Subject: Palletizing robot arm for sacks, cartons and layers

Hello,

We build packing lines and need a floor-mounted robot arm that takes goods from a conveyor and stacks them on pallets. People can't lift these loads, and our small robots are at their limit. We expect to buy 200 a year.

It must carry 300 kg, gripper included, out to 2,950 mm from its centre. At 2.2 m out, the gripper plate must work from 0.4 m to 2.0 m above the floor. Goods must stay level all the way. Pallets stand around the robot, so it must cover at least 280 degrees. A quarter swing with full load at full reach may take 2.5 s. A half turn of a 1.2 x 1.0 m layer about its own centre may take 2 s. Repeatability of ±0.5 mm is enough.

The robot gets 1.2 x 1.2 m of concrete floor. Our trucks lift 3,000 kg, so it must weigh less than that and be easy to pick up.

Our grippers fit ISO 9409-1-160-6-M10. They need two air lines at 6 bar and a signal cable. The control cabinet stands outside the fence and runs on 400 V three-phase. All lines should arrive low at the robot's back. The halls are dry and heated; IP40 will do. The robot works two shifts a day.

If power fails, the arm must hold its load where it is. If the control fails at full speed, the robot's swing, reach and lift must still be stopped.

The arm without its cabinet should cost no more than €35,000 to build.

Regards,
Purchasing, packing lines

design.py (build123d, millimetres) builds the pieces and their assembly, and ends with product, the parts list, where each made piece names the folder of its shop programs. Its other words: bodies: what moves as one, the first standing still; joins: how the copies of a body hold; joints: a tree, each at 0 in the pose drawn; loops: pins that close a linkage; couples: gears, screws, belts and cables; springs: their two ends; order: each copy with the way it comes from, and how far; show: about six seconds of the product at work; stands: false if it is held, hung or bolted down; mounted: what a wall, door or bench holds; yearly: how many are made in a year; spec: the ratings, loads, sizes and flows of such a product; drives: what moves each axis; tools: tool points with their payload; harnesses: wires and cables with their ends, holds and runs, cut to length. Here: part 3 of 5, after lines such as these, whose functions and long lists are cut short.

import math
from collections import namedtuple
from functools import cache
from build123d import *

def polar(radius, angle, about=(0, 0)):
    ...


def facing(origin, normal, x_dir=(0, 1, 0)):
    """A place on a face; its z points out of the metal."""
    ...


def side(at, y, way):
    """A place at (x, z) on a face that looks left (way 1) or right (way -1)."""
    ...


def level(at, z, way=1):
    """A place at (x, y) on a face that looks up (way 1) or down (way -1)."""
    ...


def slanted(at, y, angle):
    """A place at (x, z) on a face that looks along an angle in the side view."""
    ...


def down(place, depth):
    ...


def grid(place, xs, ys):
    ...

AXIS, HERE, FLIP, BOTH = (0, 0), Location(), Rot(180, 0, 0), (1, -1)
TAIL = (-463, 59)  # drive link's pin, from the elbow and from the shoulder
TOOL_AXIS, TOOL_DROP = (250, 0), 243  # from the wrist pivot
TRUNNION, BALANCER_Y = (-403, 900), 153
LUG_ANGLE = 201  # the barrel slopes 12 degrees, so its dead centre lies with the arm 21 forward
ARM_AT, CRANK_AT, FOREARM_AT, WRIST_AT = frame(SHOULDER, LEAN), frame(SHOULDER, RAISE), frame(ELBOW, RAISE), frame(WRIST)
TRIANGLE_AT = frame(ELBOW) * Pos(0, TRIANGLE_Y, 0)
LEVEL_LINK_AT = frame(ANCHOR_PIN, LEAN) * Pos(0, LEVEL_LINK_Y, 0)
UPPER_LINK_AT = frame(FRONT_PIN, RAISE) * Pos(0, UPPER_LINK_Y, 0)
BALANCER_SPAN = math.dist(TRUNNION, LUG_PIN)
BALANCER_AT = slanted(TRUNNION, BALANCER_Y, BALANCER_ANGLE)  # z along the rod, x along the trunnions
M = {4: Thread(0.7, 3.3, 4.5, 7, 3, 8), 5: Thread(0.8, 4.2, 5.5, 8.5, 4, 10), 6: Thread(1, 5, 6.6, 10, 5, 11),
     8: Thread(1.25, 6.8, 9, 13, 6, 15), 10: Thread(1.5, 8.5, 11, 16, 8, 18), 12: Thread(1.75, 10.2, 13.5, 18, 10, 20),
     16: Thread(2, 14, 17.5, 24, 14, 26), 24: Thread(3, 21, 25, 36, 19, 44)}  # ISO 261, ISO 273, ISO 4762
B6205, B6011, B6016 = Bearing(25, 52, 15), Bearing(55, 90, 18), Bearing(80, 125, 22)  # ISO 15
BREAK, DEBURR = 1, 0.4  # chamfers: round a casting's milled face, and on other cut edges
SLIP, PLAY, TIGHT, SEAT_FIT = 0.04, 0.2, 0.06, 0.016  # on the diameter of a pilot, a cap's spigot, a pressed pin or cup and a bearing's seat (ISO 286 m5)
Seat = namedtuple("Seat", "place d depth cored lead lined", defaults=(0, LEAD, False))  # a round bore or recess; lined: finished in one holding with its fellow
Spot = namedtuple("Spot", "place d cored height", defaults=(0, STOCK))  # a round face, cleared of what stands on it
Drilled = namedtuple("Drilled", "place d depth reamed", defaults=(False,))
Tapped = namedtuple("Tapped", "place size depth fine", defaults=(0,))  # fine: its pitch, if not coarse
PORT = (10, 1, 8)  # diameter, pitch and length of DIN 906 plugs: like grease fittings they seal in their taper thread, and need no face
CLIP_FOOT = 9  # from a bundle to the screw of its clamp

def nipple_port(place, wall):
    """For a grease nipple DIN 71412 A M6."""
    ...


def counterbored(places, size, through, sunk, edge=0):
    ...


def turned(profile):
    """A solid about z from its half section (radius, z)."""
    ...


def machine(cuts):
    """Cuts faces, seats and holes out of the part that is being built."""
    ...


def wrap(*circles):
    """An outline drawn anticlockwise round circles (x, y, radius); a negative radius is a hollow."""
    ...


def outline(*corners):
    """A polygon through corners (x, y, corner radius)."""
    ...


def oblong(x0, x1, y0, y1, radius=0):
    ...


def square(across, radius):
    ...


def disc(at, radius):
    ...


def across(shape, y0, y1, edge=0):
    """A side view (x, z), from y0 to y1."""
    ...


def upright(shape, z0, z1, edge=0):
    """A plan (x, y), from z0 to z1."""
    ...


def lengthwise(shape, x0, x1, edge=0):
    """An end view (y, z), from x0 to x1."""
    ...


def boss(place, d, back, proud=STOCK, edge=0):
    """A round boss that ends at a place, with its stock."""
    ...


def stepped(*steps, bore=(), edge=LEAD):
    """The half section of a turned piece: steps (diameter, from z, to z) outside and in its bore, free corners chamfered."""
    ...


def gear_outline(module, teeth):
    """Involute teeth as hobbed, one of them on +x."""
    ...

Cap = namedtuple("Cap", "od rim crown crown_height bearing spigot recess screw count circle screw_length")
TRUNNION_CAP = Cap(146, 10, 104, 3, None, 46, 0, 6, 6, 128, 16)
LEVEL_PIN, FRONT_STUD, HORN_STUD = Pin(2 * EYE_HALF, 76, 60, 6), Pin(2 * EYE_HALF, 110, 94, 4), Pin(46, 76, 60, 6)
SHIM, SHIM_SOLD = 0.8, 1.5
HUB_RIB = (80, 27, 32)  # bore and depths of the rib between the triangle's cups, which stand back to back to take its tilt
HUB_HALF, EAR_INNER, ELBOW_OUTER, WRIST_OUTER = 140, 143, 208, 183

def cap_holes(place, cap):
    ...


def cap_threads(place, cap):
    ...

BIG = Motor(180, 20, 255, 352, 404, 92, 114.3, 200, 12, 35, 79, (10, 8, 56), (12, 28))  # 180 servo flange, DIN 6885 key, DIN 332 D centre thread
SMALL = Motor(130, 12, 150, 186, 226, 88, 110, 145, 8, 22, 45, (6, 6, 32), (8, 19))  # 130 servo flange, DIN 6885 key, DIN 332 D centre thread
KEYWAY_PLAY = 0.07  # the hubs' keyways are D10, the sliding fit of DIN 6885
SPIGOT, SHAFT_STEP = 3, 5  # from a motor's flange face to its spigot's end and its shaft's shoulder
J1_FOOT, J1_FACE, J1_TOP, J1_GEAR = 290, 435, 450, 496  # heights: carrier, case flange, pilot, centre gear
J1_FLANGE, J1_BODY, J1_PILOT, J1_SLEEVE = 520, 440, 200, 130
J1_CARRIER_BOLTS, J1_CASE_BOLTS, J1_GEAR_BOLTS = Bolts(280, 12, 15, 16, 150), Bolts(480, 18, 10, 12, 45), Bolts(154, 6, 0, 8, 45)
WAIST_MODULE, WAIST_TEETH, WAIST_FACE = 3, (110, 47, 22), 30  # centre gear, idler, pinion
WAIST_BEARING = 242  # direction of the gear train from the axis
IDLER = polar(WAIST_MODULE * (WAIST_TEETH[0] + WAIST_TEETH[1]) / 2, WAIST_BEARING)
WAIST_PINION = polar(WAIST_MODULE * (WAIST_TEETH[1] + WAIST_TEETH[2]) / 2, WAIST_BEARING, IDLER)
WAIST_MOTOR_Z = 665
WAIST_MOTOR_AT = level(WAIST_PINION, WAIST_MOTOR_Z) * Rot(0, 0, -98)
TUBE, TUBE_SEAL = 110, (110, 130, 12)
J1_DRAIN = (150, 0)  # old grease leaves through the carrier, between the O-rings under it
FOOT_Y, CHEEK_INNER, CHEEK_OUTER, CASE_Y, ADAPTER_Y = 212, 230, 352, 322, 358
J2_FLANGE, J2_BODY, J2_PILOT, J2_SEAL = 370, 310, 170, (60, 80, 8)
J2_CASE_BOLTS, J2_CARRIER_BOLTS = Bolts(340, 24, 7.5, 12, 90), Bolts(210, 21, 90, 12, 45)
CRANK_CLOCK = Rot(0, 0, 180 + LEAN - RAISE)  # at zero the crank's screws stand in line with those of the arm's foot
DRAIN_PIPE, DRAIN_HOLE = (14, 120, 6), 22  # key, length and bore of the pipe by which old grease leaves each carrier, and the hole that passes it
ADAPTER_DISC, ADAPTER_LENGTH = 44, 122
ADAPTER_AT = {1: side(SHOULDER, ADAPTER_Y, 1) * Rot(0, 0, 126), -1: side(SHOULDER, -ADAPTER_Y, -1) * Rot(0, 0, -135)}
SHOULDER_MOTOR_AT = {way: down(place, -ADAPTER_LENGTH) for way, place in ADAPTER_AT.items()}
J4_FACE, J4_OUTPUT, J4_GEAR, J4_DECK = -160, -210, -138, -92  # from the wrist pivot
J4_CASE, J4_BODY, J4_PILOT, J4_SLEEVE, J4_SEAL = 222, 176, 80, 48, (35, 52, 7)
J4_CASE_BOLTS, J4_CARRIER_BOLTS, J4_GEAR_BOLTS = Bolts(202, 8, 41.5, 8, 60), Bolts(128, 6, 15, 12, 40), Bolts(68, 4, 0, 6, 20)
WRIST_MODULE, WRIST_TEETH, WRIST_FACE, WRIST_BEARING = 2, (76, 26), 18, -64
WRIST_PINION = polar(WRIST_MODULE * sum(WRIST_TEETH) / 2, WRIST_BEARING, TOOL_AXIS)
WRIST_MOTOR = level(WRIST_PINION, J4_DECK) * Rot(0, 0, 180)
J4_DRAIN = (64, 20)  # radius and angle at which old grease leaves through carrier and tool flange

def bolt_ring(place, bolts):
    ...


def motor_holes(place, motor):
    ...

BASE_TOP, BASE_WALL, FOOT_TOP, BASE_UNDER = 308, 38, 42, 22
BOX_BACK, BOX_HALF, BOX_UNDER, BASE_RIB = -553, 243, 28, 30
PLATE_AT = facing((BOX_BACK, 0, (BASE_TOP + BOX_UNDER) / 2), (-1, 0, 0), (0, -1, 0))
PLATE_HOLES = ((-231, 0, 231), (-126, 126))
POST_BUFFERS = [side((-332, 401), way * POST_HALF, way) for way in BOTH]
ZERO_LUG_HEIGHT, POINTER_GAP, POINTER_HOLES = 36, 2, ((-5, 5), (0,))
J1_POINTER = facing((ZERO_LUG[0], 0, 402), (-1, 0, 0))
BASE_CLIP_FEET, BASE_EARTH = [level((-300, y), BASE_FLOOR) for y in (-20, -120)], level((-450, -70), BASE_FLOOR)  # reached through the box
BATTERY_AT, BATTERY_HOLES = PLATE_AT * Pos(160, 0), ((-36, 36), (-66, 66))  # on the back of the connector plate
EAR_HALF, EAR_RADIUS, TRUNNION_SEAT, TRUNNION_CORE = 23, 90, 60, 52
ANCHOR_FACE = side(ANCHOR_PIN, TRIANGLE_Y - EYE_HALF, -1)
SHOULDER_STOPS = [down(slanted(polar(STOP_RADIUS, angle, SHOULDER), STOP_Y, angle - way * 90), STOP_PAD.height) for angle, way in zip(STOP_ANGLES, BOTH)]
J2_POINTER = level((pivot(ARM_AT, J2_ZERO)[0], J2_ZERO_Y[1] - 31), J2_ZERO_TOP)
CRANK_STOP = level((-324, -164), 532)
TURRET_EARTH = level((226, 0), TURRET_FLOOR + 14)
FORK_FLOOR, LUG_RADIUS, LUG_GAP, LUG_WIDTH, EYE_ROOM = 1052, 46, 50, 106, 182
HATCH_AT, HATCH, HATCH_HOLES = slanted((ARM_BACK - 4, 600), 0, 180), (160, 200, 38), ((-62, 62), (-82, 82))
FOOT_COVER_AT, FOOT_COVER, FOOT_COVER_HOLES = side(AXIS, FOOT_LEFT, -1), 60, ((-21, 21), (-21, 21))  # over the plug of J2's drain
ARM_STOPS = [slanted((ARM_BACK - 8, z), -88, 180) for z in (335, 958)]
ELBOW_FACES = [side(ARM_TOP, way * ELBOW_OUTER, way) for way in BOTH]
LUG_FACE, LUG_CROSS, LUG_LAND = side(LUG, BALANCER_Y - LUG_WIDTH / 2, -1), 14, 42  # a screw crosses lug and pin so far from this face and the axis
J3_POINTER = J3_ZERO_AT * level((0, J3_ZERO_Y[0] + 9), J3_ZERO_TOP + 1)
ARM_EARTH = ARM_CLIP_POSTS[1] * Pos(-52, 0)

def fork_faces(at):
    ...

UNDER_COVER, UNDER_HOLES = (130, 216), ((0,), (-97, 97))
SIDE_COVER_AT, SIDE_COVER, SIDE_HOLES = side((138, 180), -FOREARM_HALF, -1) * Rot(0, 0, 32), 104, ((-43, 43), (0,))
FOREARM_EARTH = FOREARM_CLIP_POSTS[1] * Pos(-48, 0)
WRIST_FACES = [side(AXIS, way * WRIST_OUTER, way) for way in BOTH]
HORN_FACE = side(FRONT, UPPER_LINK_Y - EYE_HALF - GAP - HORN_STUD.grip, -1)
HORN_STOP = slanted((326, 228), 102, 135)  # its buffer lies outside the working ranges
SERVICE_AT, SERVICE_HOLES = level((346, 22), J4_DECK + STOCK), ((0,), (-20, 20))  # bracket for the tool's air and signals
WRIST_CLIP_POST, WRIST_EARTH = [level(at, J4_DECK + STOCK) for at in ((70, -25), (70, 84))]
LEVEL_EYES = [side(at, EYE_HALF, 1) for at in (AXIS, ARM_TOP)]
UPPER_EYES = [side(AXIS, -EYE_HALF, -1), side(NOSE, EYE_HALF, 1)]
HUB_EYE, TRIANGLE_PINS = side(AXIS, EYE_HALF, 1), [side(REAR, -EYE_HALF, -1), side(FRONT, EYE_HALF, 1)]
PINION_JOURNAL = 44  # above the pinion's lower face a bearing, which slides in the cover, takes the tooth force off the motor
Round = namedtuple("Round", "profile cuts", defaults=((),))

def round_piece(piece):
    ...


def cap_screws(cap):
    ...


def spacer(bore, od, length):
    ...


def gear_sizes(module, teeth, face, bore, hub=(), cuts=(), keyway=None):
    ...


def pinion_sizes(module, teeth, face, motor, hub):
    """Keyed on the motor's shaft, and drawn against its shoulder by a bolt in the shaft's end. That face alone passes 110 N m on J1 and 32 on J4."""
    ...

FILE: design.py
CENTRE_GEAR = gear_sizes(WAIST_MODULE, WAIST_TEETH[0], WAIST_FACE, [(J1_SLEEVE, 0, WAIST_FACE)],
                         cuts=[Drilled(p, M[8].clear, WAIST_FACE) for p in bolt_ring(Pos(0, 0, WAIST_FACE), J1_GEAR_BOLTS)])
IDLER_GEAR = gear_sizes(WAIST_MODULE, WAIST_TEETH[1], WAIST_FACE,
                        [(B6205.od - SEAT_FIT, 0, WAIST_FACE), (45, WAIST_FACE, WAIST_FACE + 4)], [(70, WAIST_FACE, WAIST_FACE + 4)])
WAIST_PINION_HUB = [(58, WAIST_FACE, PINION_JOURNAL), (B6011.bore + SEAT_FIT, PINION_JOURNAL, PINION_JOURNAL + B6011.width),
                    (53, PINION_JOURNAL + B6011.width, WAIST_MOTOR_Z - SHAFT_STEP - J1_GEAR)]
WAIST_PINION_GEAR = pinion_sizes(WAIST_MODULE, WAIST_TEETH[2], WAIST_FACE, BIG, WAIST_PINION_HUB)
WRIST_GEAR = gear_sizes(WRIST_MODULE, WRIST_TEETH[0], WRIST_FACE, [(J4_SLEEVE, 0, WRIST_FACE)],
                        cuts=counterbored(bolt_ring(Pos(0, 0, WRIST_FACE), J4_GEAR_BOLTS), 6, WRIST_FACE, 7))
WRIST_PINION_GEAR = pinion_sizes(WRIST_MODULE, WRIST_TEETH[1], WRIST_FACE, SMALL, [(40, WRIST_FACE, J4_DECK - SHAFT_STEP - J4_GEAR)])
WAIST_BOLT_SEAT, WRIST_BOLT_SEAT = 5, -4  # where the end bolts' heads bear
WAIST_WASHER = Round(stepped((50, -6, 0), (BIG.shaft - PLAY, 0, 15), bore=[(M[12].counterbore, -6, WAIST_BOLT_SEAT), (M[12].clear, WAIST_BOLT_SEAT, 15)], edge=0.5))
WRIST_WASHER = spacer(M[8].clear, 32, -WRIST_BOLT_SEAT)


def gear(sizes):
    with BuildPart() as wheel:
        add(turned(sizes.blank.profile))
        add(upright(gear_outline(sizes.module, sizes.teeth), -200, 200), mode=Mode.INTERSECT)
        if sizes.keyway:
            add(upright(oblong(0, sizes.keyway[1], -sizes.keyway[0] / 2, sizes.keyway[0] / 2), -200, 200), mode=Mode.SUBTRACT)
        machine(sizes.blank.cuts)
    return wheel.part


def make_centre_gear():
    return gear(CENTRE_GEAR)


def make_idler_gear():
    return gear(IDLER_GEAR)

def make_waist_pinion():
    return gear(WAIST_PINION_GEAR)


def make_wrist_gear():
    return gear(WRIST_GEAR)


def make_wrist_pinion():
    return gear(WRIST_PINION_GEAR)


def make_waist_washer():
    return round_piece(WAIST_WASHER)


def make_wrist_washer():
    return round_piece(WRIST_WASHER)


# ---------------------------------------------------------------- spring balancer (z from the trunnions along the rod)
BARREL_OD, BARREL_BORE, BARREL_BACK, BARREL_FRONT, FRONT_PLATE = 215, 192, -296, 196, 19.05
BARREL_THREAD, BARREL_FLAT = (198, 3, 16), 103  # diameter, pitch, length
ROD, ROD_PLAY, ROD_THREAD, EYE_SHANK, NOSE_END = 40, 0.08, (30, 2, 30), 104, 396
# Off the robot the eye rests on the guide tube's nose, 2 before the piston would reach the cap, so the springs stay caught without it.
ROD_REACH, PISTON_THICK, PISTON_HUB = 758, 20, 90  # from the piston's face to the eye
PISTON_FACE, ROD_END = BALANCER_SPAN - ROD_REACH, ROD_REACH - EYE_SHANK
EAR_GAP, THRUST_WASHER = 5, (40.5, 60, 2)  # the barrel runs clear of the cast ears, between the shoulders of its pins
BOSS_END = BALANCER_Y - EAR_HALF - EAR_GAP
TRUNNION_SHOULDER = 2 * EAR_HALF + EAR_GAP - THRUST_WASHER[2] - PLAY
TRUNNION_END = TRUNNION_SHOULDER + 23
WIPER, GUIDE_BAND = (40, 50, 5), (BARREL_BORE - 3.3, BARREL_BORE - 0.3, 9.7)
SPRING_STEP, TUBE_SPIGOT, TUBE_BACK = 8, 63.9, BARREL_FRONT - 30
BUSH = (40, 44)  # ISO 3547 wrapped bushes
Spring = namedtuple("Spring", "wire outer coils free hand tier")
# Together 68 N/mm: 6.8 kN at dead centre and 18 kN at full stroke, which ends 41 short of solid, as EN 13906 asks.
# The wires see 220 MPa at dead centre, under 470 with the arm up to 70 forward, 555 at full reach and 600 at the end of J2: a range of 390
SPRINGS = OUTER_SPRING, INNER_SPRING, CORE_SPRING = (Spring(20, 184, 10, 554, "right", 0), Spring(15, 138, 13, 534, "left", 1),
                                                     Spring(11, 102, 17, 509, "right", 2))
SPRING_PILOTS = [(s.outer - 2 * s.wire - 1, s.tier * SPRING_STEP, (s.tier + 1) * SPRING_STEP) for s in SPRINGS]  # each is the next spring's seat
PILOTS_TOP = len(SPRINGS) * SPRING_STEP
BARREL_FLATS = [facing((way * BARREL_FLAT, 0, 0), (way, 0, 0)) for way in BOTH]
BARREL_NIPPLE = facing((0, -BARREL_OD / 2, -45), (0, -1, 0), (1, 0, 0))  # greases the springs; the piston stops short of it
BARREL_PORT = nipple_port(BARREL_NIPPLE, 14)
BARREL = Round(stepped((BARREL_OD, BARREL_BACK, BARREL_FRONT),
                       bore=[(BARREL_THREAD[0], BARREL_BACK, BARREL_BACK + 20), (BARREL_BORE, BARREL_BACK + 20, BARREL_FRONT)], edge=0.5),
               [*[Spot(p, 72, height=5) for p in BARREL_FLATS], *BARREL_PORT])
JACK_CAP = Cap(106, 6, 82, 2, None, 0, 0, 4, 4, 94, 10)
JACK_PORT, CAP_FACE, VENT, VENT_PAD = level(AXIS, -51, -1), -26, (0, 80), 3  # an M24 jack screw pushes on the rod's end to free the lug pin
CAP_BOSS = ((*AXIS, JACK_CAP.od / 2), (26, 61, -12), (*VENT, 13), (-26, 61, -12))
REAR_CAP = Round([(0, JACK_PORT.position.Z), (JACK_CAP.od / 2 - DEBURR, JACK_PORT.position.Z), (JACK_CAP.od / 2, JACK_PORT.position.Z + DEBURR),
                  (JACK_CAP.od / 2, CAP_FACE - VENT_PAD), (95, CAP_FACE - VENT_PAD),
                  (95, CAP_FACE), (100, CAP_FACE), (105, -24), (BARREL_OD / 2 + 1, -18), (BARREL_OD / 2 + 1, -1), (BARREL_OD / 2, 0),
                  (BARREL_THREAD[0] / 2 - 2.2, 0), (BARREL_THREAD[0] / 2 - 2.2, 5), (BARREL_THREAD[0] / 2, 5), (BARREL_THREAD[0] / 2, BARREL_THREAD[2] - 2),
                  (BARREL_THREAD[0] / 2 - 2, BARREL_THREAD[2]), (88, BARREL_THREAD[2]), (88, -12), (0, -12)],
                 [Drilled(level(VENT, CAP_FACE - VENT_PAD, -1), 8, 18), Tapped(JACK_PORT, 24, 46), *cap_threads(JACK_PORT * Rot(0, 0, 45), JACK_CAP)])
JACK_COVER = Round(stepped((JACK_CAP.od, 0, JACK_CAP.rim), (JACK_CAP.crown, JACK_CAP.rim, JACK_CAP.rim + JACK_CAP.crown_height)), cap_screws(JACK_CAP))
BOSS_NIPPLE, GUIDE_NIPPLE = facing((33, 0, 11), (1, 0, 0)), facing((0, 37.5, 310), (0, 1, 0), (1, 0, 0))
TRUNNION_BOSS = Round(spacer(BUSH[1], 66, BOSS_END - BARREL_FLAT).profile, nipple_port(BOSS_NIPPLE, 12))
TRUNNION_PIN = Round(stepped((BUSH[0] - SLIP, -TRUNNION_END, -TRUNNION_SHOULDER),
                             (TRUNNION_SEAT - SLIP, -TRUNNION_SHOULDER, 0), (TRUNNION_CAP.od, 0, TRUNNION_CAP.rim),
                             (TRUNNION_CAP.crown, TRUNNION_CAP.rim, TRUNNION_CAP.rim + TRUNNION_CAP.crown_height)), cap_screws(TRUNNION_CAP))
NOSE_BUSH = NOSE_END - WIPER[2] - 40
GUIDE_TUBE = Round(stepped((TUBE_SPIGOT, TUBE_BACK, BARREL_FRONT + FRONT_PLATE), (75, BARREL_FRONT + FRONT_PLATE, 332), (88, 332, NOSE_END),
                           bore=[(BUSH[1], TUBE_BACK, TUBE_BACK + 40), (41, TUBE_BACK + 40, NOSE_BUSH),
                                 (BUSH[1], NOSE_BUSH, NOSE_END - WIPER[2]), (WIPER[1], NOSE_END - WIPER[2], NOSE_END)], edge=0.5),
                   nipple_port(GUIDE_NIPPLE, 18))
SPRING_SEAT = Round(stepped(*SPRING_PILOTS, bore=[(TUBE_SPIGOT + PLAY, 0, PILOTS_TOP)]))
PISTON_OD, BAND_GROOVE = BARREL_BORE - 1.2, (-15, -5)
PISTON = Round(stepped((PISTON_OD, -PISTON_THICK, 0), *SPRING_PILOTS, (52, PILOTS_TOP, PISTON_HUB),
                       bore=[(32, -PISTON_THICK, PISTON_HUB - 32), (ROD_THREAD[0], PISTON_HUB - 32, PISTON_HUB)]),
               [Drilled(Pos(33, 0, PILOTS_TOP), 6, PISTON_THICK + PILOTS_TOP)])
LUG_PIN_HEAD = 14  # with a thread for a puller
LUG_PIN_PIECE = Round(stepped((BUSH[0] - SLIP, -LUG_WIDTH, 1.5), (48, 1.5, LUG_PIN_HEAD)),
                      [Tapped(Pos(0, 0, LUG_PIN_HEAD), 8, 12),
                       Drilled(Rot(0, 0, LUG_ANGLE) * facing((BUSH[0] / 2, 0, -LUG_CROSS), (1, 0, 0)), M[8].clear, BUSH[0])])
EYE_NIPPLE = facing((0, -40, 0), (0, -1, 0), (1, 0, 0))
EYE_PORT = nipple_port(EYE_NIPPLE, 19)
EYE_SIDE, EYE_WIDTH = ((*AXIS, 40), (-EYE_SHANK + 4, 22, 4), (-EYE_SHANK + 4, -22, 4)), LUG_GAP - 4
EYE_BORE = Seat(Pos(0, 0, EYE_WIDTH / 2), BUSH[1], EYE_WIDTH)
EYE_THREAD, EYE_TAPPED, EYE_DRILLED = facing((-EYE_SHANK, 0, 0), (-1, 0, 0)), 34, 42
FRONT_PLATE_PLAN, FRONT_PLATE_HOLE = (224, 52), 64.2


def rod_profile():
    d, _, length = ROD_THREAD
    end = [((ROD - ROD_PLAY) / 2, -1), (ROD / 2 - 1, 0), (d / 2 - 1.5, 0), (d / 2 - 1.5, 5),
           (d / 2, 5), (d / 2, length - 1.5), (d / 2 - 1.5, length), (0, length)]
    return [(r, PISTON_HUB - z) for r, z in end[::-1]] + [(r, ROD_END + z) for r, z in end]


BALANCER_ROD = Round(rod_profile())


def make_barrel():
    return round_piece(BARREL)


def make_rear_cap():
    with BuildPart() as cap:
        add(turned(REAR_CAP.profile))
        add(upright(disc(AXIS, BARREL_OD / 2) - wrap(*CAP_BOSS), CAP_FACE - VENT_PAD, CAP_FACE), mode=Mode.SUBTRACT)
        machine(REAR_CAP.cuts)
    return cap.part


def make_jack_cover():
    return round_piece(JACK_COVER)


def make_spring_seat():
    return round_piece(SPRING_SEAT)


def make_trunnion_boss():
    return round_piece(TRUNNION_BOSS)


def make_trunnion_pin():
    return round_piece(TRUNNION_PIN)


def make_guide_tube():
    return round_piece(GUIDE_TUBE)


def make_piston():
    with BuildPart() as piston:
        add(round_piece(PISTON))
        add(upright(disc(AXIS, BARREL_BORE) - disc(AXIS, GUIDE_BAND[0] / 2), *BAND_GROOVE), mode=Mode.SUBTRACT)
    return piston.part


def make_balancer_rod():
    return round_piece(BALANCER_ROD)


def make_lug_pin():
    return round_piece(LUG_PIN_PIECE)


def make_front_plate():
    with BuildPart() as plate:
        with BuildSketch():
            add(square(*FRONT_PLATE_PLAN))
            Circle(FRONT_PLATE_HOLE / 2, mode=Mode.SUBTRACT)
        extrude(amount=FRONT_PLATE)
    return plate.part


def make_rod_eye():
    with BuildPart() as eye:
        add(upright(wrap(*EYE_SIDE), -EYE_WIDTH / 2, EYE_WIDTH / 2))
        machine([EYE_BORE, Seat(EYE_THREAD, ROD_THREAD[0], EYE_TAPPED, lead=0), Seat(EYE_THREAD, ROD_THREAD[0] - ROD_THREAD[1], EYE_DRILLED, lead=0),
                 *EYE_PORT])
    return eye.part


def fitted_length(spring):
    return round(BARREL_FRONT - PISTON_FACE - 2 * spring.tier * SPRING_STEP, 2)


def coil(spring):
    with BuildPart() as tube:
        with BuildSketch():
            Circle(spring.outer / 2)
            Circle(spring.outer / 2 - spring.wire, mode=Mode.SUBTRACT)
        extrude(amount=fitted_length(spring))
    return tube.part


def make_outer_spring():
    return coil(OUTER_SPRING)


def make_inner_spring():
    return coil(INNER_SPRING)


def make_core_spring():
    return coil(CORE_SPRING)


# ---------------------------------------------------------------- sheet covers, hoods and brackets
SHEET, THIN = 3.04, 1.9
SOCKET_AT, SOCKET_HOLES = PLATE_AT * Pos(-39, 0), ((-41, 41), (-70, 70))
SOCKET_WINDOWS = ((-74, -30, -56, 56, 6), (-40, -4, -46, 44, 6))
AIR_INLETS, SIGNAL_INLET = [PLATE_AT * Pos(-133, y) for y in (51, 8)], PLATE_AT * Pos(-133, -42)
PANEL_HOLE = 16.5  # for M16 bulkhead fittings and sockets
HOOD_HALF, HOOD_CORNER, HOOD_WALL, HOOD_FROM, HOOD_TO, HOOD_SLOT = 114, 28, 4, 146, 408, 50
HOOD_GROOVES = (-66, -46, 46, 66)
HOOD_SCREWS = [facing((56, way * HOOD_HALF, z), (0, way, 0), (1, 0, 0)) for way in BOTH for z in (174, 232)]
BOX_WIDTH, BOX_DEPTH, BOX_FROM, BOX_TO, BOX_PLUG = 146, 76, 150, 374, 40
BOX_PORTS = ((-32, 38), (32, 38))
HOOD_LUG = ((46, -40, 4), (84, -40, 10), (164, -13, 10), (164, 13, 10), (84, 40, 10), (46, 40, 4))
POINTER = ((-11, -6, 2), (11, -6, 2), (11, 10, 2), (0, 34, 1), (-11, 10, 2))  # shows where the gauge pin will pass
SERVICE_TOE, SERVICE_FOOT, SERVICE_HEIGHT, SERVICE_WIDTH, SERVICE_PORTS = 12, 20, 176, 64, ((-16, 108), (16, 108), (0, 148))


def flat_cover(shape, holes, thickness=SHEET, windows=()):
    with BuildPart() as cover:
        with BuildSketch():
            add(shape)
            for x, y, d in holes:
                with Locations((x, y)):
                    Circle(d / 2, mode=Mode.SUBTRACT)
            for window in windows:
                add(window, mode=Mode.SUBTRACT)
        extrude(amount=thickness)
    return cover.part


def holes_at(places, d, on=HERE):
    return [(*tuple((on.inverse() * p).position)[:2], d) for p in places]


def connector_blank():
    high = (BASE_TOP - BOX_UNDER) / 2 - 1
    holes = holes_at(grid(PLATE_AT, *PLATE_HOLES) + grid(SOCKET_AT, *SOCKET_HOLES) + grid(BATTERY_AT, *BATTERY_HOLES), M[5].clear, PLATE_AT)
    holes += holes_at([*AIR_INLETS, SIGNAL_INLET], PANEL_HOLE, PLATE_AT)
    return flat_cover(oblong(1 - BOX_HALF, BOX_HALF - 1, -high, high, 5), holes, windows=[oblong(*w) for w in SOCKET_WINDOWS])


def plate_rims(plate):
    """The outline and the socket's window on the outer face; heads and flanges cover the round holes."""
    return [wire for wire in plate.faces().sort_by(Axis.Z)[-1].wires() if len(wire.edges()) > 1]


def make_connector_plate():
    with BuildPart() as plate:
        add(connector_blank())
        chamfer([edge for rim in plate_rims(plate.part) for edge in rim.edges()], DEBURR)
    return plate.part


def make_arm_hatch():
    return flat_cover(oblong(-HATCH[0] / 2, HATCH[0] / 2, -HATCH[1] / 2, HATCH[1] / 2, HATCH[2]), holes_at(grid(HERE, *HATCH_HOLES), M[5].clear))


def make_under_cover():
    radius, reach = UNDER_COVER[0] / 2, (UNDER_COVER[1] - UNDER_COVER[0]) / 2
    return flat_cover(wrap((0, -reach, radius), (0, reach, radius)), holes_at(grid(HERE, *UNDER_HOLES), M[5].clear))


def make_foot_cover():
    return flat_cover(square(FOOT_COVER, 4), holes_at(grid(HERE, *FOOT_COVER_HOLES), M[5].clear))


def make_zero_pointer():
    return flat_cover(outline(*POINTER), holes_at(grid(HERE, *POINTER_HOLES), M[4].clear))


def make_side_cover():
    return flat_cover(square(SIDE_COVER, 28), holes_at(grid(HERE, *SIDE_HOLES), M[5].clear))


def hood_corners(inset=0, grooves=()):
    """The hood's eight sides, from the one that carries the plug box."""
    half, flat = HOOD_HALF - inset, HOOD_HALF - HOOD_CORNER - 0.4 * inset
    run = [(half, -flat), *[(half - sunk, y + step) for y in grooves for sunk, step in ((0, -3), (1.5, -1.5), (1.5, 1.5), (0, 3))], (half, flat)]
    return [point for c, s in ((1, 0), (0, 1), (-1, 0), (0, -1)) for point in [(c * x - s * y, s * x + c * y) for x, y in run]]


def hood_section():
    outside, inside = hood_corners(0, HOOD_GROOVES), hood_corners(HOOD_WALL)
    outside, inside = outside[len(outside) // 4 - 1:] + outside[:1], inside[1:] + inside[:1]
    return [(HOOD_HALF, HOOD_SLOT), *outside, (HOOD_HALF, -HOOD_SLOT), (HOOD_HALF - HOOD_WALL, -HOOD_SLOT), *inside[::-1], (HOOD_HALF - HOOD_WALL, HOOD_SLOT)]


HOOD_CUTS = [Drilled(p, M[5].clear, HOOD_WALL + 1) for p in HOOD_SCREWS]


def make_hood():
    with BuildPart() as hood:
        with BuildSketch(Plane.XY.offset(HOOD_FROM)):
            Polygon(*hood_section(), align=None)
        extrude(amount=HOOD_TO - HOOD_FROM)
        machine(HOOD_CUTS)
    return hood.part


def make_hood_end():
    return flat_cover(outline(*[(x, y, 4) for x, y in hood_corners()]), [])


def make_hood_lug():
    return flat_cover(outline(*HOOD_LUG), [(56, -29, M[5].clear), (56, 29, M[5].clear), (128, 0, 22)])


def bent_leg(y, height, x0, x1, thickness):
    """A flange folded up from a sheet on z = 0, its outside at y, bent at a radius of one thickness."""
    way, t = math.copysign(1, y), thickness
    return lengthwise(outline((y - way * 3 * t, 0, 0), (y, 0, 2 * t), (y, height, 0), (y - way * t, height, 0), (y - way * t, t, t), (y - way * 3 * t, t, 0)),
                      x0, x1)


def make_plug_box():
    length, half = BOX_TO - BOX_FROM, BOX_WIDTH / 2
    with BuildPart() as box:  # x from its open end
        add(upright(oblong(0, length - 2 * THIN, 2 * THIN - half, half - 2 * THIN), 0, THIN))
        add([bent_leg(way * half, BOX_DEPTH, 0, length - 2 * THIN, THIN) for way in BOTH])
        add(bent_leg(length, BOX_DEPTH, 2 * THIN - half, half - 2 * THIN, THIN).moved(Rot(0, 0, -90)))
        add([lengthwise(disc(at, BOX_PLUG / 2), length - 5, length + 5) for at in BOX_PORTS], mode=Mode.SUBTRACT)
    return box.part


def make_service_bracket():
    half = SERVICE_WIDTH / 2
    with BuildPart() as bracket:
        add(flat_cover(oblong(-SERVICE_TOE, SERVICE_FOOT - 2 * THIN, -half, half), holes_at(grid(HERE, *SERVICE_HOLES), M[5].clear), THIN))
        add(bent_leg(SERVICE_FOOT, SERVICE_HEIGHT, -half, half, THIN).moved(Rot(0, 0, -90)))
        add([lengthwise(disc(at, PANEL_HOLE / 2), 0, 40) for at in SERVICE_PORTS], mode=Mode.SUBTRACT)
    return bracket.part


# ---------------------------------------------------------------- bought: servo motors (z = 0 on the flange face, shaft toward -z, sockets on +x, but the waist's power socket on +y)
def motor_body(m):
    half, flute = m.flange / 2 - 2, m.circle / 2 - m.screw - 1
    with BuildSketch() as fluted:
        add(square(2 * half, 12))
        for k in range(4):
            add(oblong(flute, m.flange, -0.16 * m.flange, 0.16 * m.flange, m.screw).moved(Rot(0, 0, 45 + 90 * k)), mode=Mode.SUBTRACT)
            add([oblong(half - 2, m.flange, y - 2, y + 2).moved(Rot(0, 0, 90 * k)) for y in (-0.15 * m.flange, 0.15 * m.flange)], mode=Mode.SUBTRACT)
    with BuildPart() as body:
        add(upright(square(m.flange, 14), 0, m.plate, 1))
        add(turned(stepped((m.spigot - SLIP, -SPIGOT, 1), edge=0.5)))
        add(upright(fluted.sketch, m.plate - 1, m.stack))
        add(upright(square(2 * half, 12) & disc(AXIS, flute + 2), m.stack, m.brake))
        add(upright(disc(AXIS, m.cap / 2), m.brake - 5, m.length, 3))
        add([upright(oblong(m.cap / 2 - 1.5, m.cap, -2, 2), m.length - 26, m.length + 1).moved(Rot(0, 0, 20 * k)) for k in range(2, 17)], mode=Mode.SUBTRACT)
        add(turned(motor_room(m)), mode=Mode.SUBTRACT)
        machine([Seat(p, M[m.screw].clear, m.plate, lead=0) for p in motor_holes(Pos(0, 0, m.plate), m)])
    return body.part


def motor_room(m):
    """Bearing bores, the stator's bore, and the rooms of brake and encoder."""
    journal, stator, brake = m.shaft / 2 + 2.52, 0.27 * m.flange, 0.38 * m.flange
    rows = ((journal, -SPIGOT - 1, 2 * m.plate), (stator, 2 * m.plate, m.stack - m.plate), (journal, m.stack - m.plate, m.stack + 4),
            (brake, m.stack + 4, m.brake - 8), (8, m.brake - 8, m.brake), (m.cap / 2 - 6, m.brake, m.length - 5))
    return [(0, rows[0][1]), *[(r, z) for r, z0, z1 in rows for z in (z0, z1)], (0, rows[-1][2])]


def shaft_thread(m):
    return tapped([level(AXIS, -m.shaft_length, -1)], *m.centre)


def motor_rotor(m):
    journal, (wide, high, long) = m.shaft + 5, m.key
    with BuildPart() as rotor:
        add(turned(stepped((m.shaft - SLIP / 2, -m.shaft_length, -SHAFT_STEP), (journal, -SHAFT_STEP, 2 * m.plate + 0.2),
                           (0.54 * m.flange - 1.5, 2 * m.plate + 0.2, m.stack - m.plate - 0.2),
                           (journal, m.stack - m.plate - 0.2, m.brake - 10), (9, m.brake - 10, m.brake + 18), edge=0.5)))
        add(lengthwise(oblong(-wide / 2 + 0.02, wide / 2 - 0.02, 4 - m.shaft_length, 4 + long - m.shaft_length, wide / 2 - 0.5),
                       5, m.shaft / 2 + high / 2 - 0.6))
        machine(shaft_thread(m))
    return rotor.part


def motor_brake(m):
    return turned(stepped((0.76 * m.flange - 6, m.stack + 4, m.brake - 14), bore=[(m.shaft + 5.5, m.stack + 4, m.brake - 14)]))


def make_encoder():
    with BuildPart() as encoder:  # bearing hub, code disc chamber and board
        add(turned([(4.6, 0), (24, 0), (24, 4), (17.5, 4), (17.5, 22), (22, 22), (22, 23.6), (0, 23.6), (0, 20), (4.6, 20)]))
        add([upright(oblong(-5, 5, -5, 5), 23, 25.5), upright(oblong(10, 17, -7, 7), 23, 28)])
    return encoder.part


PLUG_LENGTHS, PLUG_THREAD = {23: 60, 17: 46}, 7  # round plugs with nuts of M23 x 1 and M17 x 1
WAIST_SOCKETS = [slanted((-10, 272), 112, -40), side((62, 378), 24, 1)]  # power and brake, encoder
SHOULDER_SOCKETS = [level((142, way * 24), 292, -1) for way in BOTH]
WRIST_SOCKETS = [facing((72, 0, 124), (1, 0, 0)), facing((62, 0, 204), (1, 0, 0))]


def make_waist_motor():
    with BuildPart() as motor:
        add(motor_body(BIG))
        add(upright(oblong(80, 98, -30, 30, 3), 262, 340, 2))
        add([upright(oblong(-32, 16, -15, 15, 6), -48, -18, 4).moved(WAIST_SOCKETS[0]), upright(oblong(42, 75, -13, 13, 5), 365, 391, 3)])  # angled sockets
        add([boss(p, d, 22, 0, 1) for p, d in zip(WAIST_SOCKETS, PLUG_LENGTHS)])
    return motor.part


def make_shoulder_motor():
    with BuildPart() as motor:
        add(motor_body(BIG))
        add([upright(oblong(80, 158, y - 15, y + 15, 6), 310, 340, 4) for y in (-24, 24)])
        add([boss(p, d, 22, 0, 1) for p, d in zip(SHOULDER_SOCKETS, PLUG_LENGTHS)])
        for way in BOTH:  # rails for the hood
            add(upright(outline((30, way * 84, 0), (44, way * 84, 0), (64, way * 92, 0),
                                (64, way * (HOOD_HALF - HOOD_WALL), 0), (30, way * (HOOD_HALF - HOOD_WALL), 0)), 160, 246))
        machine([Seat(down(p, HOOD_WALL), 5, 11, lead=0) for p in HOOD_SCREWS])
    return motor.part


def make_wrist_motor():
    with BuildPart() as motor:
        add(motor_body(SMALL))
        add([boss(p, d, 21, 0, 0.5) for p, d in zip(WRIST_SOCKETS, PLUG_LENGTHS)])
    return motor.part


def make_big_rotor():
    return motor_rotor(BIG)


def make_wrist_rotor():
    return motor_rotor(SMALL)


def make_big_brake():
    return motor_brake(BIG)


def make_wrist_brake():
    return motor_brake(SMALL)


def motor_plug(d):
    return turned(stepped((d + 7, -PLUG_THREAD, 14), (d + 3, 14, 34), (d - 2, 34, PLUG_LENGTHS[d]))[:-1] + [(0, 0), (d / 2, 0), (d / 2, -PLUG_THREAD)])


# ---------------------------------------------------------------- bought: cycloidal reducers, each as case, carrier and input
CORD, GROOVE = 3, 2.4  # O-rings, and the depth of their grooves


def tapped(places, size, depth):
    return [Seat(p, size, depth, lead=0) for p in places]


def groove(radius, z, way):
    """An O-ring's groove in a face that looks up (1) or down (-1), drawn outward."""
    return [(radius - 2, z), (radius - 2, z - way * GROOVE), (radius + 2, z - way * GROOVE), (radius + 2, z)]


J1_RING, J2_RING, J2_OUTPUT_RING, J4_RING, J4_DRAIN_RING = 226.5, 159.5, 91.5, 91.5, 8.5  # radii of the O-rings
J1_FOOT_RINGS = (116.5, 166.5)  # inside and outside the carrier's screws, whose holes open into the grease
J2_OUTPUT, J2_CASE_BACK = FOOT_Y - ADAPTER_Y, CASE_Y - ADAPTER_Y
J1_INPUT_THREADS = tapped(bolt_ring(level(AXIS, J1_GEAR), J1_GEAR_BOLTS), 8, 18)
J2_THREADS = tapped(bolt_ring(Pos(0, 0, J2_OUTPUT + 24), J2_CARRIER_BOLTS), 12, 24)
J2_OUTLET, J2_GALLERY = level(AXIS, J2_OUTPUT - 5, -1), -127  # grease that has passed discs and pins is led in from behind the output's main bearing
J2_GALLERY_ANGLE = J2_CARRIER_BOLTS.start + 180 / J2_CARRIER_BOLTS.count  # midway between two of the carrier's threads
J2_DRAIN = [Seat(J2_OUTLET, PORT[0], 10, lead=0), Drilled(J2_OUTLET, 8, J2_GALLERY - J2_OUTLET.position.Z + 5),
            Drilled(Rot(0, 0, J2_GALLERY_ANGLE) * facing((130, 0, J2_GALLERY), (1, 0, 0)), 6, 130)]
J2_PINION_END, J2_BOLT_SEAT = -40, -25  # a bolt through each input pinion draws it against the shoulder of its motor's shaft
BOLT_SEAL = (12.7, 18, 1.5)  # bonded seal for M12: it keeps the grease from creeping along that bolt
J4_OUTPUT_THREADS = tapped(bolt_ring(level(AXIS, J4_OUTPUT, -1), J4_CARRIER_BOLTS), 12, 24)
J4_INPUT_THREADS = tapped(bolt_ring(level(AXIS, J4_GEAR), J4_GEAR_BOLTS), 6, 11)


def make_waist_case():
    flange, body = J1_FLANGE / 2, (J1_BODY - SLIP) / 2
    return round_piece(Round([(180.5, J1_FOOT + 10), (body, J1_FOOT + 10), (body, J1_FACE - 35), (flange, J1_FACE - 35),
                              (flange, J1_FACE), *groove(J1_RING, J1_FACE, 1)[::-1], (body, J1_FACE),
                              (body, J1_TOP - 1), (body - 1, J1_TOP), (180.5, J1_TOP), (180.5, 430.05), (195.02, 430.05), (195.02, 319.95), (180.5, 319.95)],
                             counterbored(bolt_ring(level(AXIS, J1_FACE - 35, -1), J1_CASE_BOLTS), 12, 35, 13)))


def make_waist_carrier():
    pilot = (J1_PILOT - SLIP) / 2
    grooves = [spot for radius in J1_FOOT_RINGS for spot in groove(radius, J1_FOOT, -1)]
    return round_piece(Round([(50, J1_FOOT - 8), (pilot - 1, J1_FOOT - 8), (pilot, J1_FOOT - 7), (pilot, J1_FOOT), *grooves,
                              (180, J1_FOOT), (180, 320), (195, 320), (195, 430), (180, 430), (180, J1_TOP),
                              (70.02, J1_TOP), (70.02, 440.05), (80.02, 440.05), (80.02, 409.95), (TUBE / 2, 409.95), (TUBE / 2, J1_FOOT), (50, J1_FOOT)],
                             [*counterbored(bolt_ring(level(AXIS, J1_TOP), J1_CARRIER_BOLTS), 16, J1_TOP - J1_FOOT, 38),
                              Drilled(level(J1_DRAIN, J1_TOP), 10, J1_TOP - J1_FOOT)]))


def make_waist_input():
    sleeve = (J1_SLEEVE - SLIP) / 2
    return round_piece(Round([(57, 410), (80, 410), (80, 440), (70, 440), (70, 470), (86, 470), (86, J1_GEAR),
                              (sleeve, J1_GEAR), (sleeve, J1_GEAR + 12), (57, J1_GEAR + 12)], J1_INPUT_THREADS))


def make_shoulder_case():
    flange, body = J2_FLANGE / 2, (J2_BODY - SLIP) / 2
    return round_piece(Round([(130.5, J2_OUTPUT + 6), (body - 1, J2_OUTPUT + 6), (body, J2_OUTPUT + 7), (body, J2_CASE_BACK),
                              (flange, J2_CASE_BACK), (flange, 0), *groove(J2_RING, 0, 1)[::-1], (body, 0),
                              (body, 11), (body - 1, 12), (130.5, 12), (130.5, -9.95), (140.02, -9.95), (140.02, -120.05), (130.5, -120.05)],
                             [Seat(p, M[12].clear, -J2_CASE_BACK, lead=0) for p in bolt_ring(HERE, J2_CASE_BOLTS)]))


def make_shoulder_carrier():
    pilot = (J2_PILOT - SLIP) / 2
    return round_piece(Round([(0, J2_OUTPUT - 5), (pilot - 1, J2_OUTPUT - 5), (pilot, J2_OUTPUT - 4), (pilot, J2_OUTPUT),
                              *groove(J2_OUTPUT_RING, J2_OUTPUT, -1), (130, J2_OUTPUT), (130, -120), (140, -120),
                              (140, -10), (130, -10), (130, 12), (22.02, 12), (22.02, J2_PINION_END - 2), (0, J2_PINION_END - 2)],
                             J2_THREADS + J2_DRAIN))


def make_shoulder_input():
    top, bore, flank = ADAPTER_LENGTH - SHAFT_STEP, BIG.shaft / 2, (BIG.key[0] + KEYWAY_PLAY) / 2
    with BuildPart() as shaft:
        add(turned([(0, J2_PINION_END), (22, J2_PINION_END), (22, -10), (16, -10), (16, 20), (J2_SEAL[0] / 2, 30), (J2_SEAL[0] / 2, top - 4),
                    (J2_SEAL[0] / 2 - 1.5, top), (bore, top), (bore, 40), (0, 40)]))
        add(upright(oblong(0, bore + BIG.key[1] / 2, -flank, flank), 42, top), mode=Mode.SUBTRACT)
        machine(counterbored([level(AXIS, J2_PINION_END, -1)], 12, top - J2_PINION_END, J2_BOLT_SEAT - J2_PINION_END))
    return shaft.part


def make_wrist_case():
    body = (J4_BODY - SLIP) / 2
    return round_piece(Round([(80.5, J4_OUTPUT + 2), (J4_CASE / 2 - 1, J4_OUTPUT + 2), (J4_CASE / 2, J4_OUTPUT + 3),
                              (J4_CASE / 2, J4_FACE), *groove(J4_RING, J4_FACE, 1)[::-1], (body, J4_FACE),
                              (body, J4_FACE + 8), (body - 1, J4_FACE + 9), (80.5, J4_FACE + 9),
                              (80.5, -161.95), (88.02, -161.95), (88.02, -198.05), (80.5, -198.05)],
                             counterbored(bolt_ring(level(AXIS, J4_OUTPUT + 2, -1), J4_CASE_BOLTS), J4_CASE_BOLTS.size, 48, 11)))


def make_wrist_carrier():
    pilot, tube = (J4_PILOT - SLIP) / 2, J4_SEAL[0] / 2
    with BuildPart() as carrier:
        add(turned([(14, J4_OUTPUT - 4), (pilot, J4_OUTPUT - 4), (pilot, J4_OUTPUT), (80, J4_OUTPUT), (80, -198),
                    (88, -198), (88, -162), (80, -162), (80, J4_FACE + 9), (26.02, J4_FACE + 9),
                    (26.02, -157.95), (31.02, -157.95), (31.02, -172.05), (tube, -172.05), (tube, J4_OUTPUT), (14, J4_OUTPUT)]))
        machine([*J4_OUTPUT_THREADS, Drilled(level(polar(*J4_DRAIN), J4_OUTPUT, -1), 9, 60)])
        add(turned(groove(J4_DRAIN_RING, J4_OUTPUT, -1)).moved(Pos(*polar(*J4_DRAIN))), mode=Mode.SUBTRACT)
    return carrier.part


def make_wrist_input():
    sleeve = (J4_SLEEVE - SLIP) / 2
    return round_piece(Round([(19, -172), (31, -172), (31, -158), (26, -158), (26, -150), (41, -150), (41, J4_GEAR),
                              (sleeve, J4_GEAR), (sleeve, J4_GEAR + 8), (19, J4_GEAR + 8)], J4_INPUT_THREADS))


# ---------------------------------------------------------------- bought: bearings, seals, screws and fittings
def cup(b):
    """A taper roller bearing's outer ring, its back on z = 0."""
    slope, standing = math.tan(math.radians(b.angle)), (Align.CENTER, Align.CENTER, Align.MIN)
    with BuildPart() as race:
        Cylinder(b.od / 2, b.cup, align=standing)
        fillet(race.edges().filter_by(GeomType.CIRCLE).sort_by(Axis.Z)[0], b.cup_corner)
        Cone(0.04 - b.apex * slope, 0.04 + (b.cup - b.apex) * slope, b.cup, align=standing, mode=Mode.SUBTRACT)
    return race.part


def cone(b):
    """Its inner ring with cage and rollers."""
    half, long = math.radians(b.angle - b.lean), 0.68 * b.cone
    slope, flare = math.tan(math.radians(b.lean) - half), 0.41 * b.cone * math.tan(math.radians(b.lean))
    low, high, cage = b.width - 0.87 * b.cone, b.width - 0.19 * b.cone, (b.bore + b.od) / 4 + 0.2 * b.roller
    r_low, r_high = (low - b.apex) * slope + 0.05, (high - b.apex) * slope + 0.05
    with BuildPart() as race:
        with Locations((0, 0, (low + high) / 2)):
            Cone(cage - flare, cage + flare, 0.82 * b.cone)
            Cone(cage - flare - 0.12 * b.roller, cage + flare - 0.12 * b.roller, 0.82 * b.cone, mode=Mode.SUBTRACT)
        with Locations(*[Rot(0, 0, 360 * k / b.count) * Pos(0, 0, b.apex) * Rot(0, b.lean, 0) * Pos(0, 0, b.slant) for k in range(b.count)]):
            Cone((b.slant - long / 2) * math.tan(half), (b.slant + long / 2) * math.tan(half), long)
        with BuildSketch(Plane.XZ):
            Polygon((b.bore / 2, b.width - b.cone), (r_low + 0.12 * b.roller, b.width - b.cone), (r_low + 0.12 * b.roller, low), (r_low, low), (r_high, high),
                    (r_high + 0.35 * b.roller, high), (r_high + 0.35 * b.roller, b.width), (b.bore / 2, b.width), align=None)
        revolve(axis=Axis.Z)
        fillet(race.edges().filter_by(GeomType.CIRCLE).group_by(Axis.Z)[-1].sort_by(SortBy.RADIUS)[0], b.cone_corner)
    return race.part


def ball_ring(b, inner):
    split_at = b.bore + 0.32 * (b.od - b.bore)
    bore, od = (b.bore, split_at) if inner else (split_at + 0.1, b.od)
    return turned(stepped((od, 0, b.width), bore=[(bore, 0, b.width)], edge=0.3))


def floating_ring(b, inner):
    """Of a bearing whose outer ring only the balls locate. They are a ridge on the inner ring, which runs in the outer ring's groove"""
    land, track = [b.bore + share * (b.od - b.bore) for share in (0.6, 0.76)]
    play = 0 if inner else 0.1
    low, high = b.width / 3 - play / 2, 2 * b.width / 3 + play / 2
    race = [(land + play, 0, low), (track + play, low, high), (land + play, high, b.width)]
    outside, bore = (race, [(b.bore, 0, b.width)]) if inner else ([(b.od, 0, b.width)], race)
    return turned(stepped(*outside, bore=bore, edge=0.3))


def lip_seal(shaft, od, width):
    """Its air side on z = 0."""
    r, rim = shaft / 2, od / 2
    return turned([(r + 2, 0), (rim - 0.6, 0), (rim, 0.8), (rim, width - 0.8), (rim - 0.6, width), (rim - 2.5, width), (rim - 2.5, 2.2),
                   (r + 3, 2.2), (r + 2.6, width - 0.5), (r + 1.5, width - 0.5), (r, 0.72 * width)])


def shim(bore, od):
    """As peeled for the nominal gap."""
    return plain_ring(bore, od, SHIM)


def cup_shim(cap):
    return cap.bearing.od - 8, cap.bearing.od - 0.5


def cone_shim(stub):
    return stub.cap.bearing.bore + 0.5, stub.seal[0] - 4


HUB_SHIM = (M[10].clear, 48)
LOCK_WASHER = (6.4, 11, 0.7)  # DIN 6798 A, drawn flat without its teeth


def make_earth_washer():
    return upright(disc(AXIS, LOCK_WASHER[1] / 2) - disc(AXIS, LOCK_WASHER[0] / 2), 0, LOCK_WASHER[2])


def o_ring(radius):
    with BuildPart() as cord:
        Torus(radius, CORD / 2)
    return cord.part


def socket(key, z, depth):
    return upright(outline(*[(*polar(key / math.sqrt(3), 60 * k), 0) for k in range(6)]), z - depth, z + 1)


@cache
def cap_screw(size, length):
    head = M[size].head / 2
    with BuildPart() as screw:
        add(turned([(0, -length), (size / 2 - 0.6, -length), (size / 2, 0.6 - length), (size / 2, 0),
                    (head, 0), (head, 0.9 * size), (0.89 * head, size), (0, size)]))
        add(socket(M[size].key, size, 0.55 * size), mode=Mode.SUBTRACT)
    return screw.part


@cache
def button_screw(length):
    with BuildPart() as screw:
        add(turned([(0, -length), (1.9, -length), (2.5, 0.6 - length), (2.5, 0), (4.75, 0), (4.75, 0.4), (4.3, 1.1), (1.9, 2.75), (0, 2.75)]))
        add(socket(3, 2.75, 1.6), mode=Mode.SUBTRACT)
    return screw.part


def make_grease_plug():
    with BuildPart() as plug:
        add(turned(stepped((PORT[0], 2 - PORT[2], 2), edge=0.5)))
        add(socket(5, 2, 4), mode=Mode.SUBTRACT)
    return plug.part

def make_drain_pipe():
    key, length, bore = DRAIN_PIPE
    with BuildPart() as pipe:
        add([hexagon(key, 0, length), turned(stepped((PORT[0], -PORT[2], 1), edge=0.5))])
        machine([Seat(Pos(0, 0, length), PORT[0], 10, lead=0), Drilled(Pos(0, 0, length), bore, length + PORT[2])])
    return pipe.part


def make_grease_nipple():
    with BuildPart() as nipple:
        add(turned([(0, -5), (2.5, -5), (3, -4.5), (3, 3), (2.2, 5.5), (3.25, 7.5), (2.2, 10), (0, 10)]))
        add(hexagon(7, 0, 3))
    return nipple.part


def make_rod_wiper():
    r, rim, width = WIPER[0] / 2, WIPER[1] / 2, WIPER[2]
    return turned([(r + 1, 0), (rim - 0.5, 0), (rim, 0.5), (rim, width), (r + 3, width), (r + 2.5, 2.5), (r + 1, width), (r - ROD_PLAY / 2, width)])


def bush(length):
    """A ring of grease holes lies round its middle, in a groove on its back."""
    with BuildPart() as sleeve:
        add(turned(spacer(*BUSH, length).profile))
        add(upright(disc(AXIS, BUSH[1]) - disc(AXIS, BUSH[1] / 2 - 0.6), length / 2 - 2, length / 2 + 2), mode=Mode.SUBTRACT)
        machine([Drilled(Rot(0, 0, 90 * k) * facing((BUSH[1] / 2, 0, length / 2), (1, 0, 0)), 3, 3) for k in range(4)])
    return sleeve.part


def plain_ring(bore, od, width):
    return upright(disc(AXIS, od / 2) - disc(AXIS, bore / 2), 0, width)


BUFFER_WEB = 4  # under the screw's head


def buffer(d, height, screw):
    return turned(stepped((d, 0, height), bore=[(M[screw].clear, 0, BUFFER_WEB), (M[screw].counterbore + 2, BUFFER_WEB, height)], edge=0.6))


def buffer_pad(pad):
    with BuildPart() as block:
        add(upright(oblong(-pad.length / 2, pad.length / 2, -pad.width / 2, pad.width / 2, 4), 0, pad.height, 1))
        machine(counterbored(grid(Pos(0, 0, pad.height), *pad.holes), pad.screw, pad.height, pad.height - BUFFER_WEB))
    return block.part


def hexagon(key, z0, z1):
    return upright(outline(*[(*polar(key / math.sqrt(3), 60 * k), 0) for k in range(6)]), z0, z1)


PANEL_THREAD = (16, 1.5, 16)  # diameter, pitch, length


def make_air_union():
    with BuildPart() as union:
        add([turned(stepped((PANEL_THREAD[0], -PANEL_THREAD[2], 1), (19, 1, 20))), hexagon(24, 0, 8)])
        machine([Seat(Pos(0, 0, 20), 8, 40)])
    return union.part


def make_signal_socket():
    with BuildPart() as body:
        add([turned(stepped((PANEL_THREAD[0], -PANEL_THREAD[2], 1), (21, 1, 16))), upright(square(30, 3), 0, 5)])
        machine([Seat(Pos(0, 0, 16), 15, 9)])
    return body.part


def make_panel_nut():
    with BuildPart() as nut:
        add(hexagon(22, 0, 5))
        machine(tapped([Pos(0, 0, 5)], PANEL_THREAD[0], 5))
    return nut.part


def make_blanking_plug():
    r = BOX_PLUG / 2
    return turned([(0, 1), (r + 2, 1), (r + 2, 0), (r, 0), (r, -THIN), (r + 0.7, -THIN), (r - 1, -THIN - 3), (0, -THIN - 3)])


SOCKET_DEPTH, BATTERY_DEPTH, BATTERY_FOOT = 34, 30, 9
BATTERY_THREADS = tapped(grid(FLIP, *BATTERY_HOLES), 5, BATTERY_FOOT)


def make_robot_socket():
    with BuildPart() as housing:  # behind the plate, with one row of inserts for motors and brakes and one for the encoders
        add(upright(oblong(-48, 48, -78, 78, 6), -9, 0))
        add(upright(oblong(-38, 38, -60, 60, 6), -SOCKET_DEPTH, -5))
        add([upright(oblong(-33, -3, -52, 52, 3), -14, 1), upright(oblong(3, 33, -42, 42, 3), -14, 1)], mode=Mode.SUBTRACT)
        machine(tapped(grid(HERE, *SOCKET_HOLES), 5, 9))
    return housing.part


def make_battery_box():
    with BuildPart() as box:
        add([upright(oblong(-43, 43, -73, 73, 6), 0, BATTERY_FOOT), upright(oblong(-22, 22, -44, 44, 4), 1, BATTERY_DEPTH, 2)])
        machine(BATTERY_THREADS)
    return box.part


def clip_sizes(bundle):
    """From a P-clip's screw to its bundle: across, and up."""
    return bundle / 2 + CLIP_FOOT, bundle / 2 + 2.8


def p_clip(bundle, feet=1):
    """Its first screw on the z axis, the bundle along y on the -x side; a saddle has a second foot beyond the bundle."""
    reach, high = clip_sizes(bundle)
    with BuildPart() as clip:
        add([across(disc((-reach, high), high - 0.1), -8, 8), upright(oblong(7.5 - feet * (reach + 7.5), 7.5, -7.5, 7.5, 2), 0, 2.2)])
        add(across(disc((-reach, high), bundle / 2), -9, 9), mode=Mode.SUBTRACT)
        machine([Seat(Pos(-2 * reach * k, 0, 2.2), 6.4, 3, lead=0) for k in range(feet)])
    return clip.part


def clip_post(length):
    with BuildPart() as post:
        add([hexagon(13, 0, length), turned(stepped((6, -10, 1), edge=0.5))])
        machine(tapped([Pos(0, 0, length)], 6, 14))
    return post.part


# ---------------------------------------------------------------- where each copy stands, and on which body
def on(body, *places):
    return [(body, place) for place in places]


def sunk(places, depth):
    return [down(place, depth) for place in places]


def each(rows, places):
    """The places that a function gives for each (body, place)."""
    return [(body, found) for body, place in rows for found in places(place)]


def outer(pivots):
    return [(housing, face) for housing, _, face in pivots]


def inner(pivots):
    return [(pin, face) for _, pin, face in pivots]


def bearing_pair(cap):
    return lambda face: [down(face, cap.spigot + 2 * cap.bearing.width), down(face, cap.spigot) * FLIP]


def hub_pair(face):
    return [down(face, HUB_RIB[2]) * FLIP, down(face, HUB_RIB[1])]


def bearing_single(cap):
    return lambda face: [down(face, cap.spigot) * FLIP]


def leg_seal(stub):
    return lambda face: [down(face, stub.outer - HUB_HALF + 1) * FLIP]


def screws_of(cap):
    return lambda face: cap_holes(down(face, cap.screw - cap.rim), cap)


def screws_in(pad):
    return lambda face: grid(down(face, -BUFFER_WEB), *pad.holes)


def deep(*depths):
    return lambda face: [down(face, depth) for depth in depths]


# pivots: the body that holds the cups, the body that holds the pin, the cap's face
EYES = [("level link", "turret", LEVEL_LINK_AT * LEVEL_EYES[0]), ("level link", "triangle", LEVEL_LINK_AT * LEVEL_EYES[1]),
        ("upper link", "triangle", UPPER_LINK_AT * UPPER_EYES[0]), ("upper link", "wrist", UPPER_LINK_AT * UPPER_EYES[1])]
FORKS = [(body, "drive link", at * face) for body, at in (("crank", CRANK_AT), ("forearm", FOREARM_AT)) for face in fork_faces(TAIL)]
ELBOWS = [("forearm", "lower arm", ARM_AT * face) for face in ELBOW_FACES]
WRISTS = [("forearm", "wrist", WRIST_AT * face) for face in WRIST_FACES]
HUB = [("triangle", "lower arm", TRIANGLE_AT * HUB_EYE)]
PINS = [("turret", ANCHOR_FACE, LEVEL_PIN), ("triangle", TRIANGLE_AT * TRIANGLE_PINS[0], LEVEL_PIN),
        ("triangle", TRIANGLE_AT * TRIANGLE_PINS[1], FRONT_STUD), ("wrist", WRIST_AT * HORN_FACE, HORN_STUD)]

WAIST_INPUT_AT = Rot(0, 0, WAIST_BEARING)
IDLER_AT = level(IDLER, J1_GEAR) * WAIST_INPUT_AT
WAIST_PINION_AT = level(WAIST_PINION, J1_GEAR) * Rot(0, 0, WAIST_BEARING + 180 / WAIST_TEETH[2])
J4_AT, WRIST_MOTOR_AT = WRIST_AT * Pos(*TOOL_AXIS), WRIST_AT * WRIST_MOTOR
WRIST_INPUT_AT = J4_AT * Rot(0, 0, WRIST_BEARING)
WRIST_PINION_AT = WRIST_AT * level(WRIST_PINION, J4_GEAR) * Rot(0, 0, WRIST_BEARING + 180 / WRIST_TEETH[1])
FLANGE_AT = down(J4_AT, TOOL_DROP)
CARRIERS = [("lower arm", ARM_AT * side(AXIS, ADAPTER_Y, 1)), ("crank", CRANK_AT * side(AXIS, -ADAPTER_Y, -1) * CRANK_CLOCK)]
OUTLETS = each(CARRIERS, lambda p: [p * J2_OUTLET])
ADAPTERS, SHOULDER_MOTORS = on("turret", *ADAPTER_AT.values()), on("turret", *SHOULDER_MOTOR_AT.values())
BIG_MOTORS = on("turret", WAIST_MOTOR_AT) + SHOULDER_MOTORS
PISTON_AT, EYE_AT = down(BALANCER_AT, -PISTON_FACE), BALANCER_AT * facing((0, 0, BALANCER_SPAN), (1, 0, 0), (0, 0, 1))
PLUG_BOX_AT = facing((HOOD_HALF + BOX_DEPTH, 0, BOX_FROM), (-1, 0, 0), (0, 0, 1))
SERVICE_FACES = [WRIST_AT * SERVICE_AT * facing((SERVICE_FOOT - THIN, y, z), (1, 0, 0)) for y, z in SERVICE_PORTS]
PORTS = on("base", *sunk([*AIR_INLETS, SIGNAL_INLET], -SHEET)) + on("wrist", *sunk(SERVICE_FACES, -THIN))
BUFFERS = on("turret", CRANK_STOP) + on("lower arm", *[ARM_AT * p for p in ARM_STOPS])
WAIST_BUFFERS, STOP_PADS, HORN_PADS = on("base", *POST_BUFFERS), on("turret", *SHOULDER_STOPS), on("wrist", WRIST_AT * HORN_STOP)
POINTERS = [("base", J1_POINTER * Rot(0, 0, 180)), ("turret", J2_POINTER), ("lower arm", ARM_AT * J3_POINTER)]
SHOULDER_PINIONS = [("shoulder rotor", ADAPTER_AT[1]), ("elbow rotor", ADAPTER_AT[-1])]
PINION_SEATS = [(body, at * level(AXIS, J2_BOLT_SEAT, -1)) for body, at in SHOULDER_PINIONS]
JACK_COVER_AT = down(BALANCER_AT, -BARREL_BACK) * JACK_PORT * Rot(0, 0, 45)
EARTHS = [("base", BASE_EARTH), ("turret", TURRET_EARTH), ("lower arm", ARM_AT * ARM_EARTH), ("forearm", FOREARM_AT * FOREARM_EARTH),
          ("wrist", WRIST_AT * WRIST_EARTH)]
LUG_THICK = 0.8
SPRING_NAMES = ("Outer spring", "Inner spring", "Core spring")

Clip = namedtuple("Clip", "body feet post bundle turn")
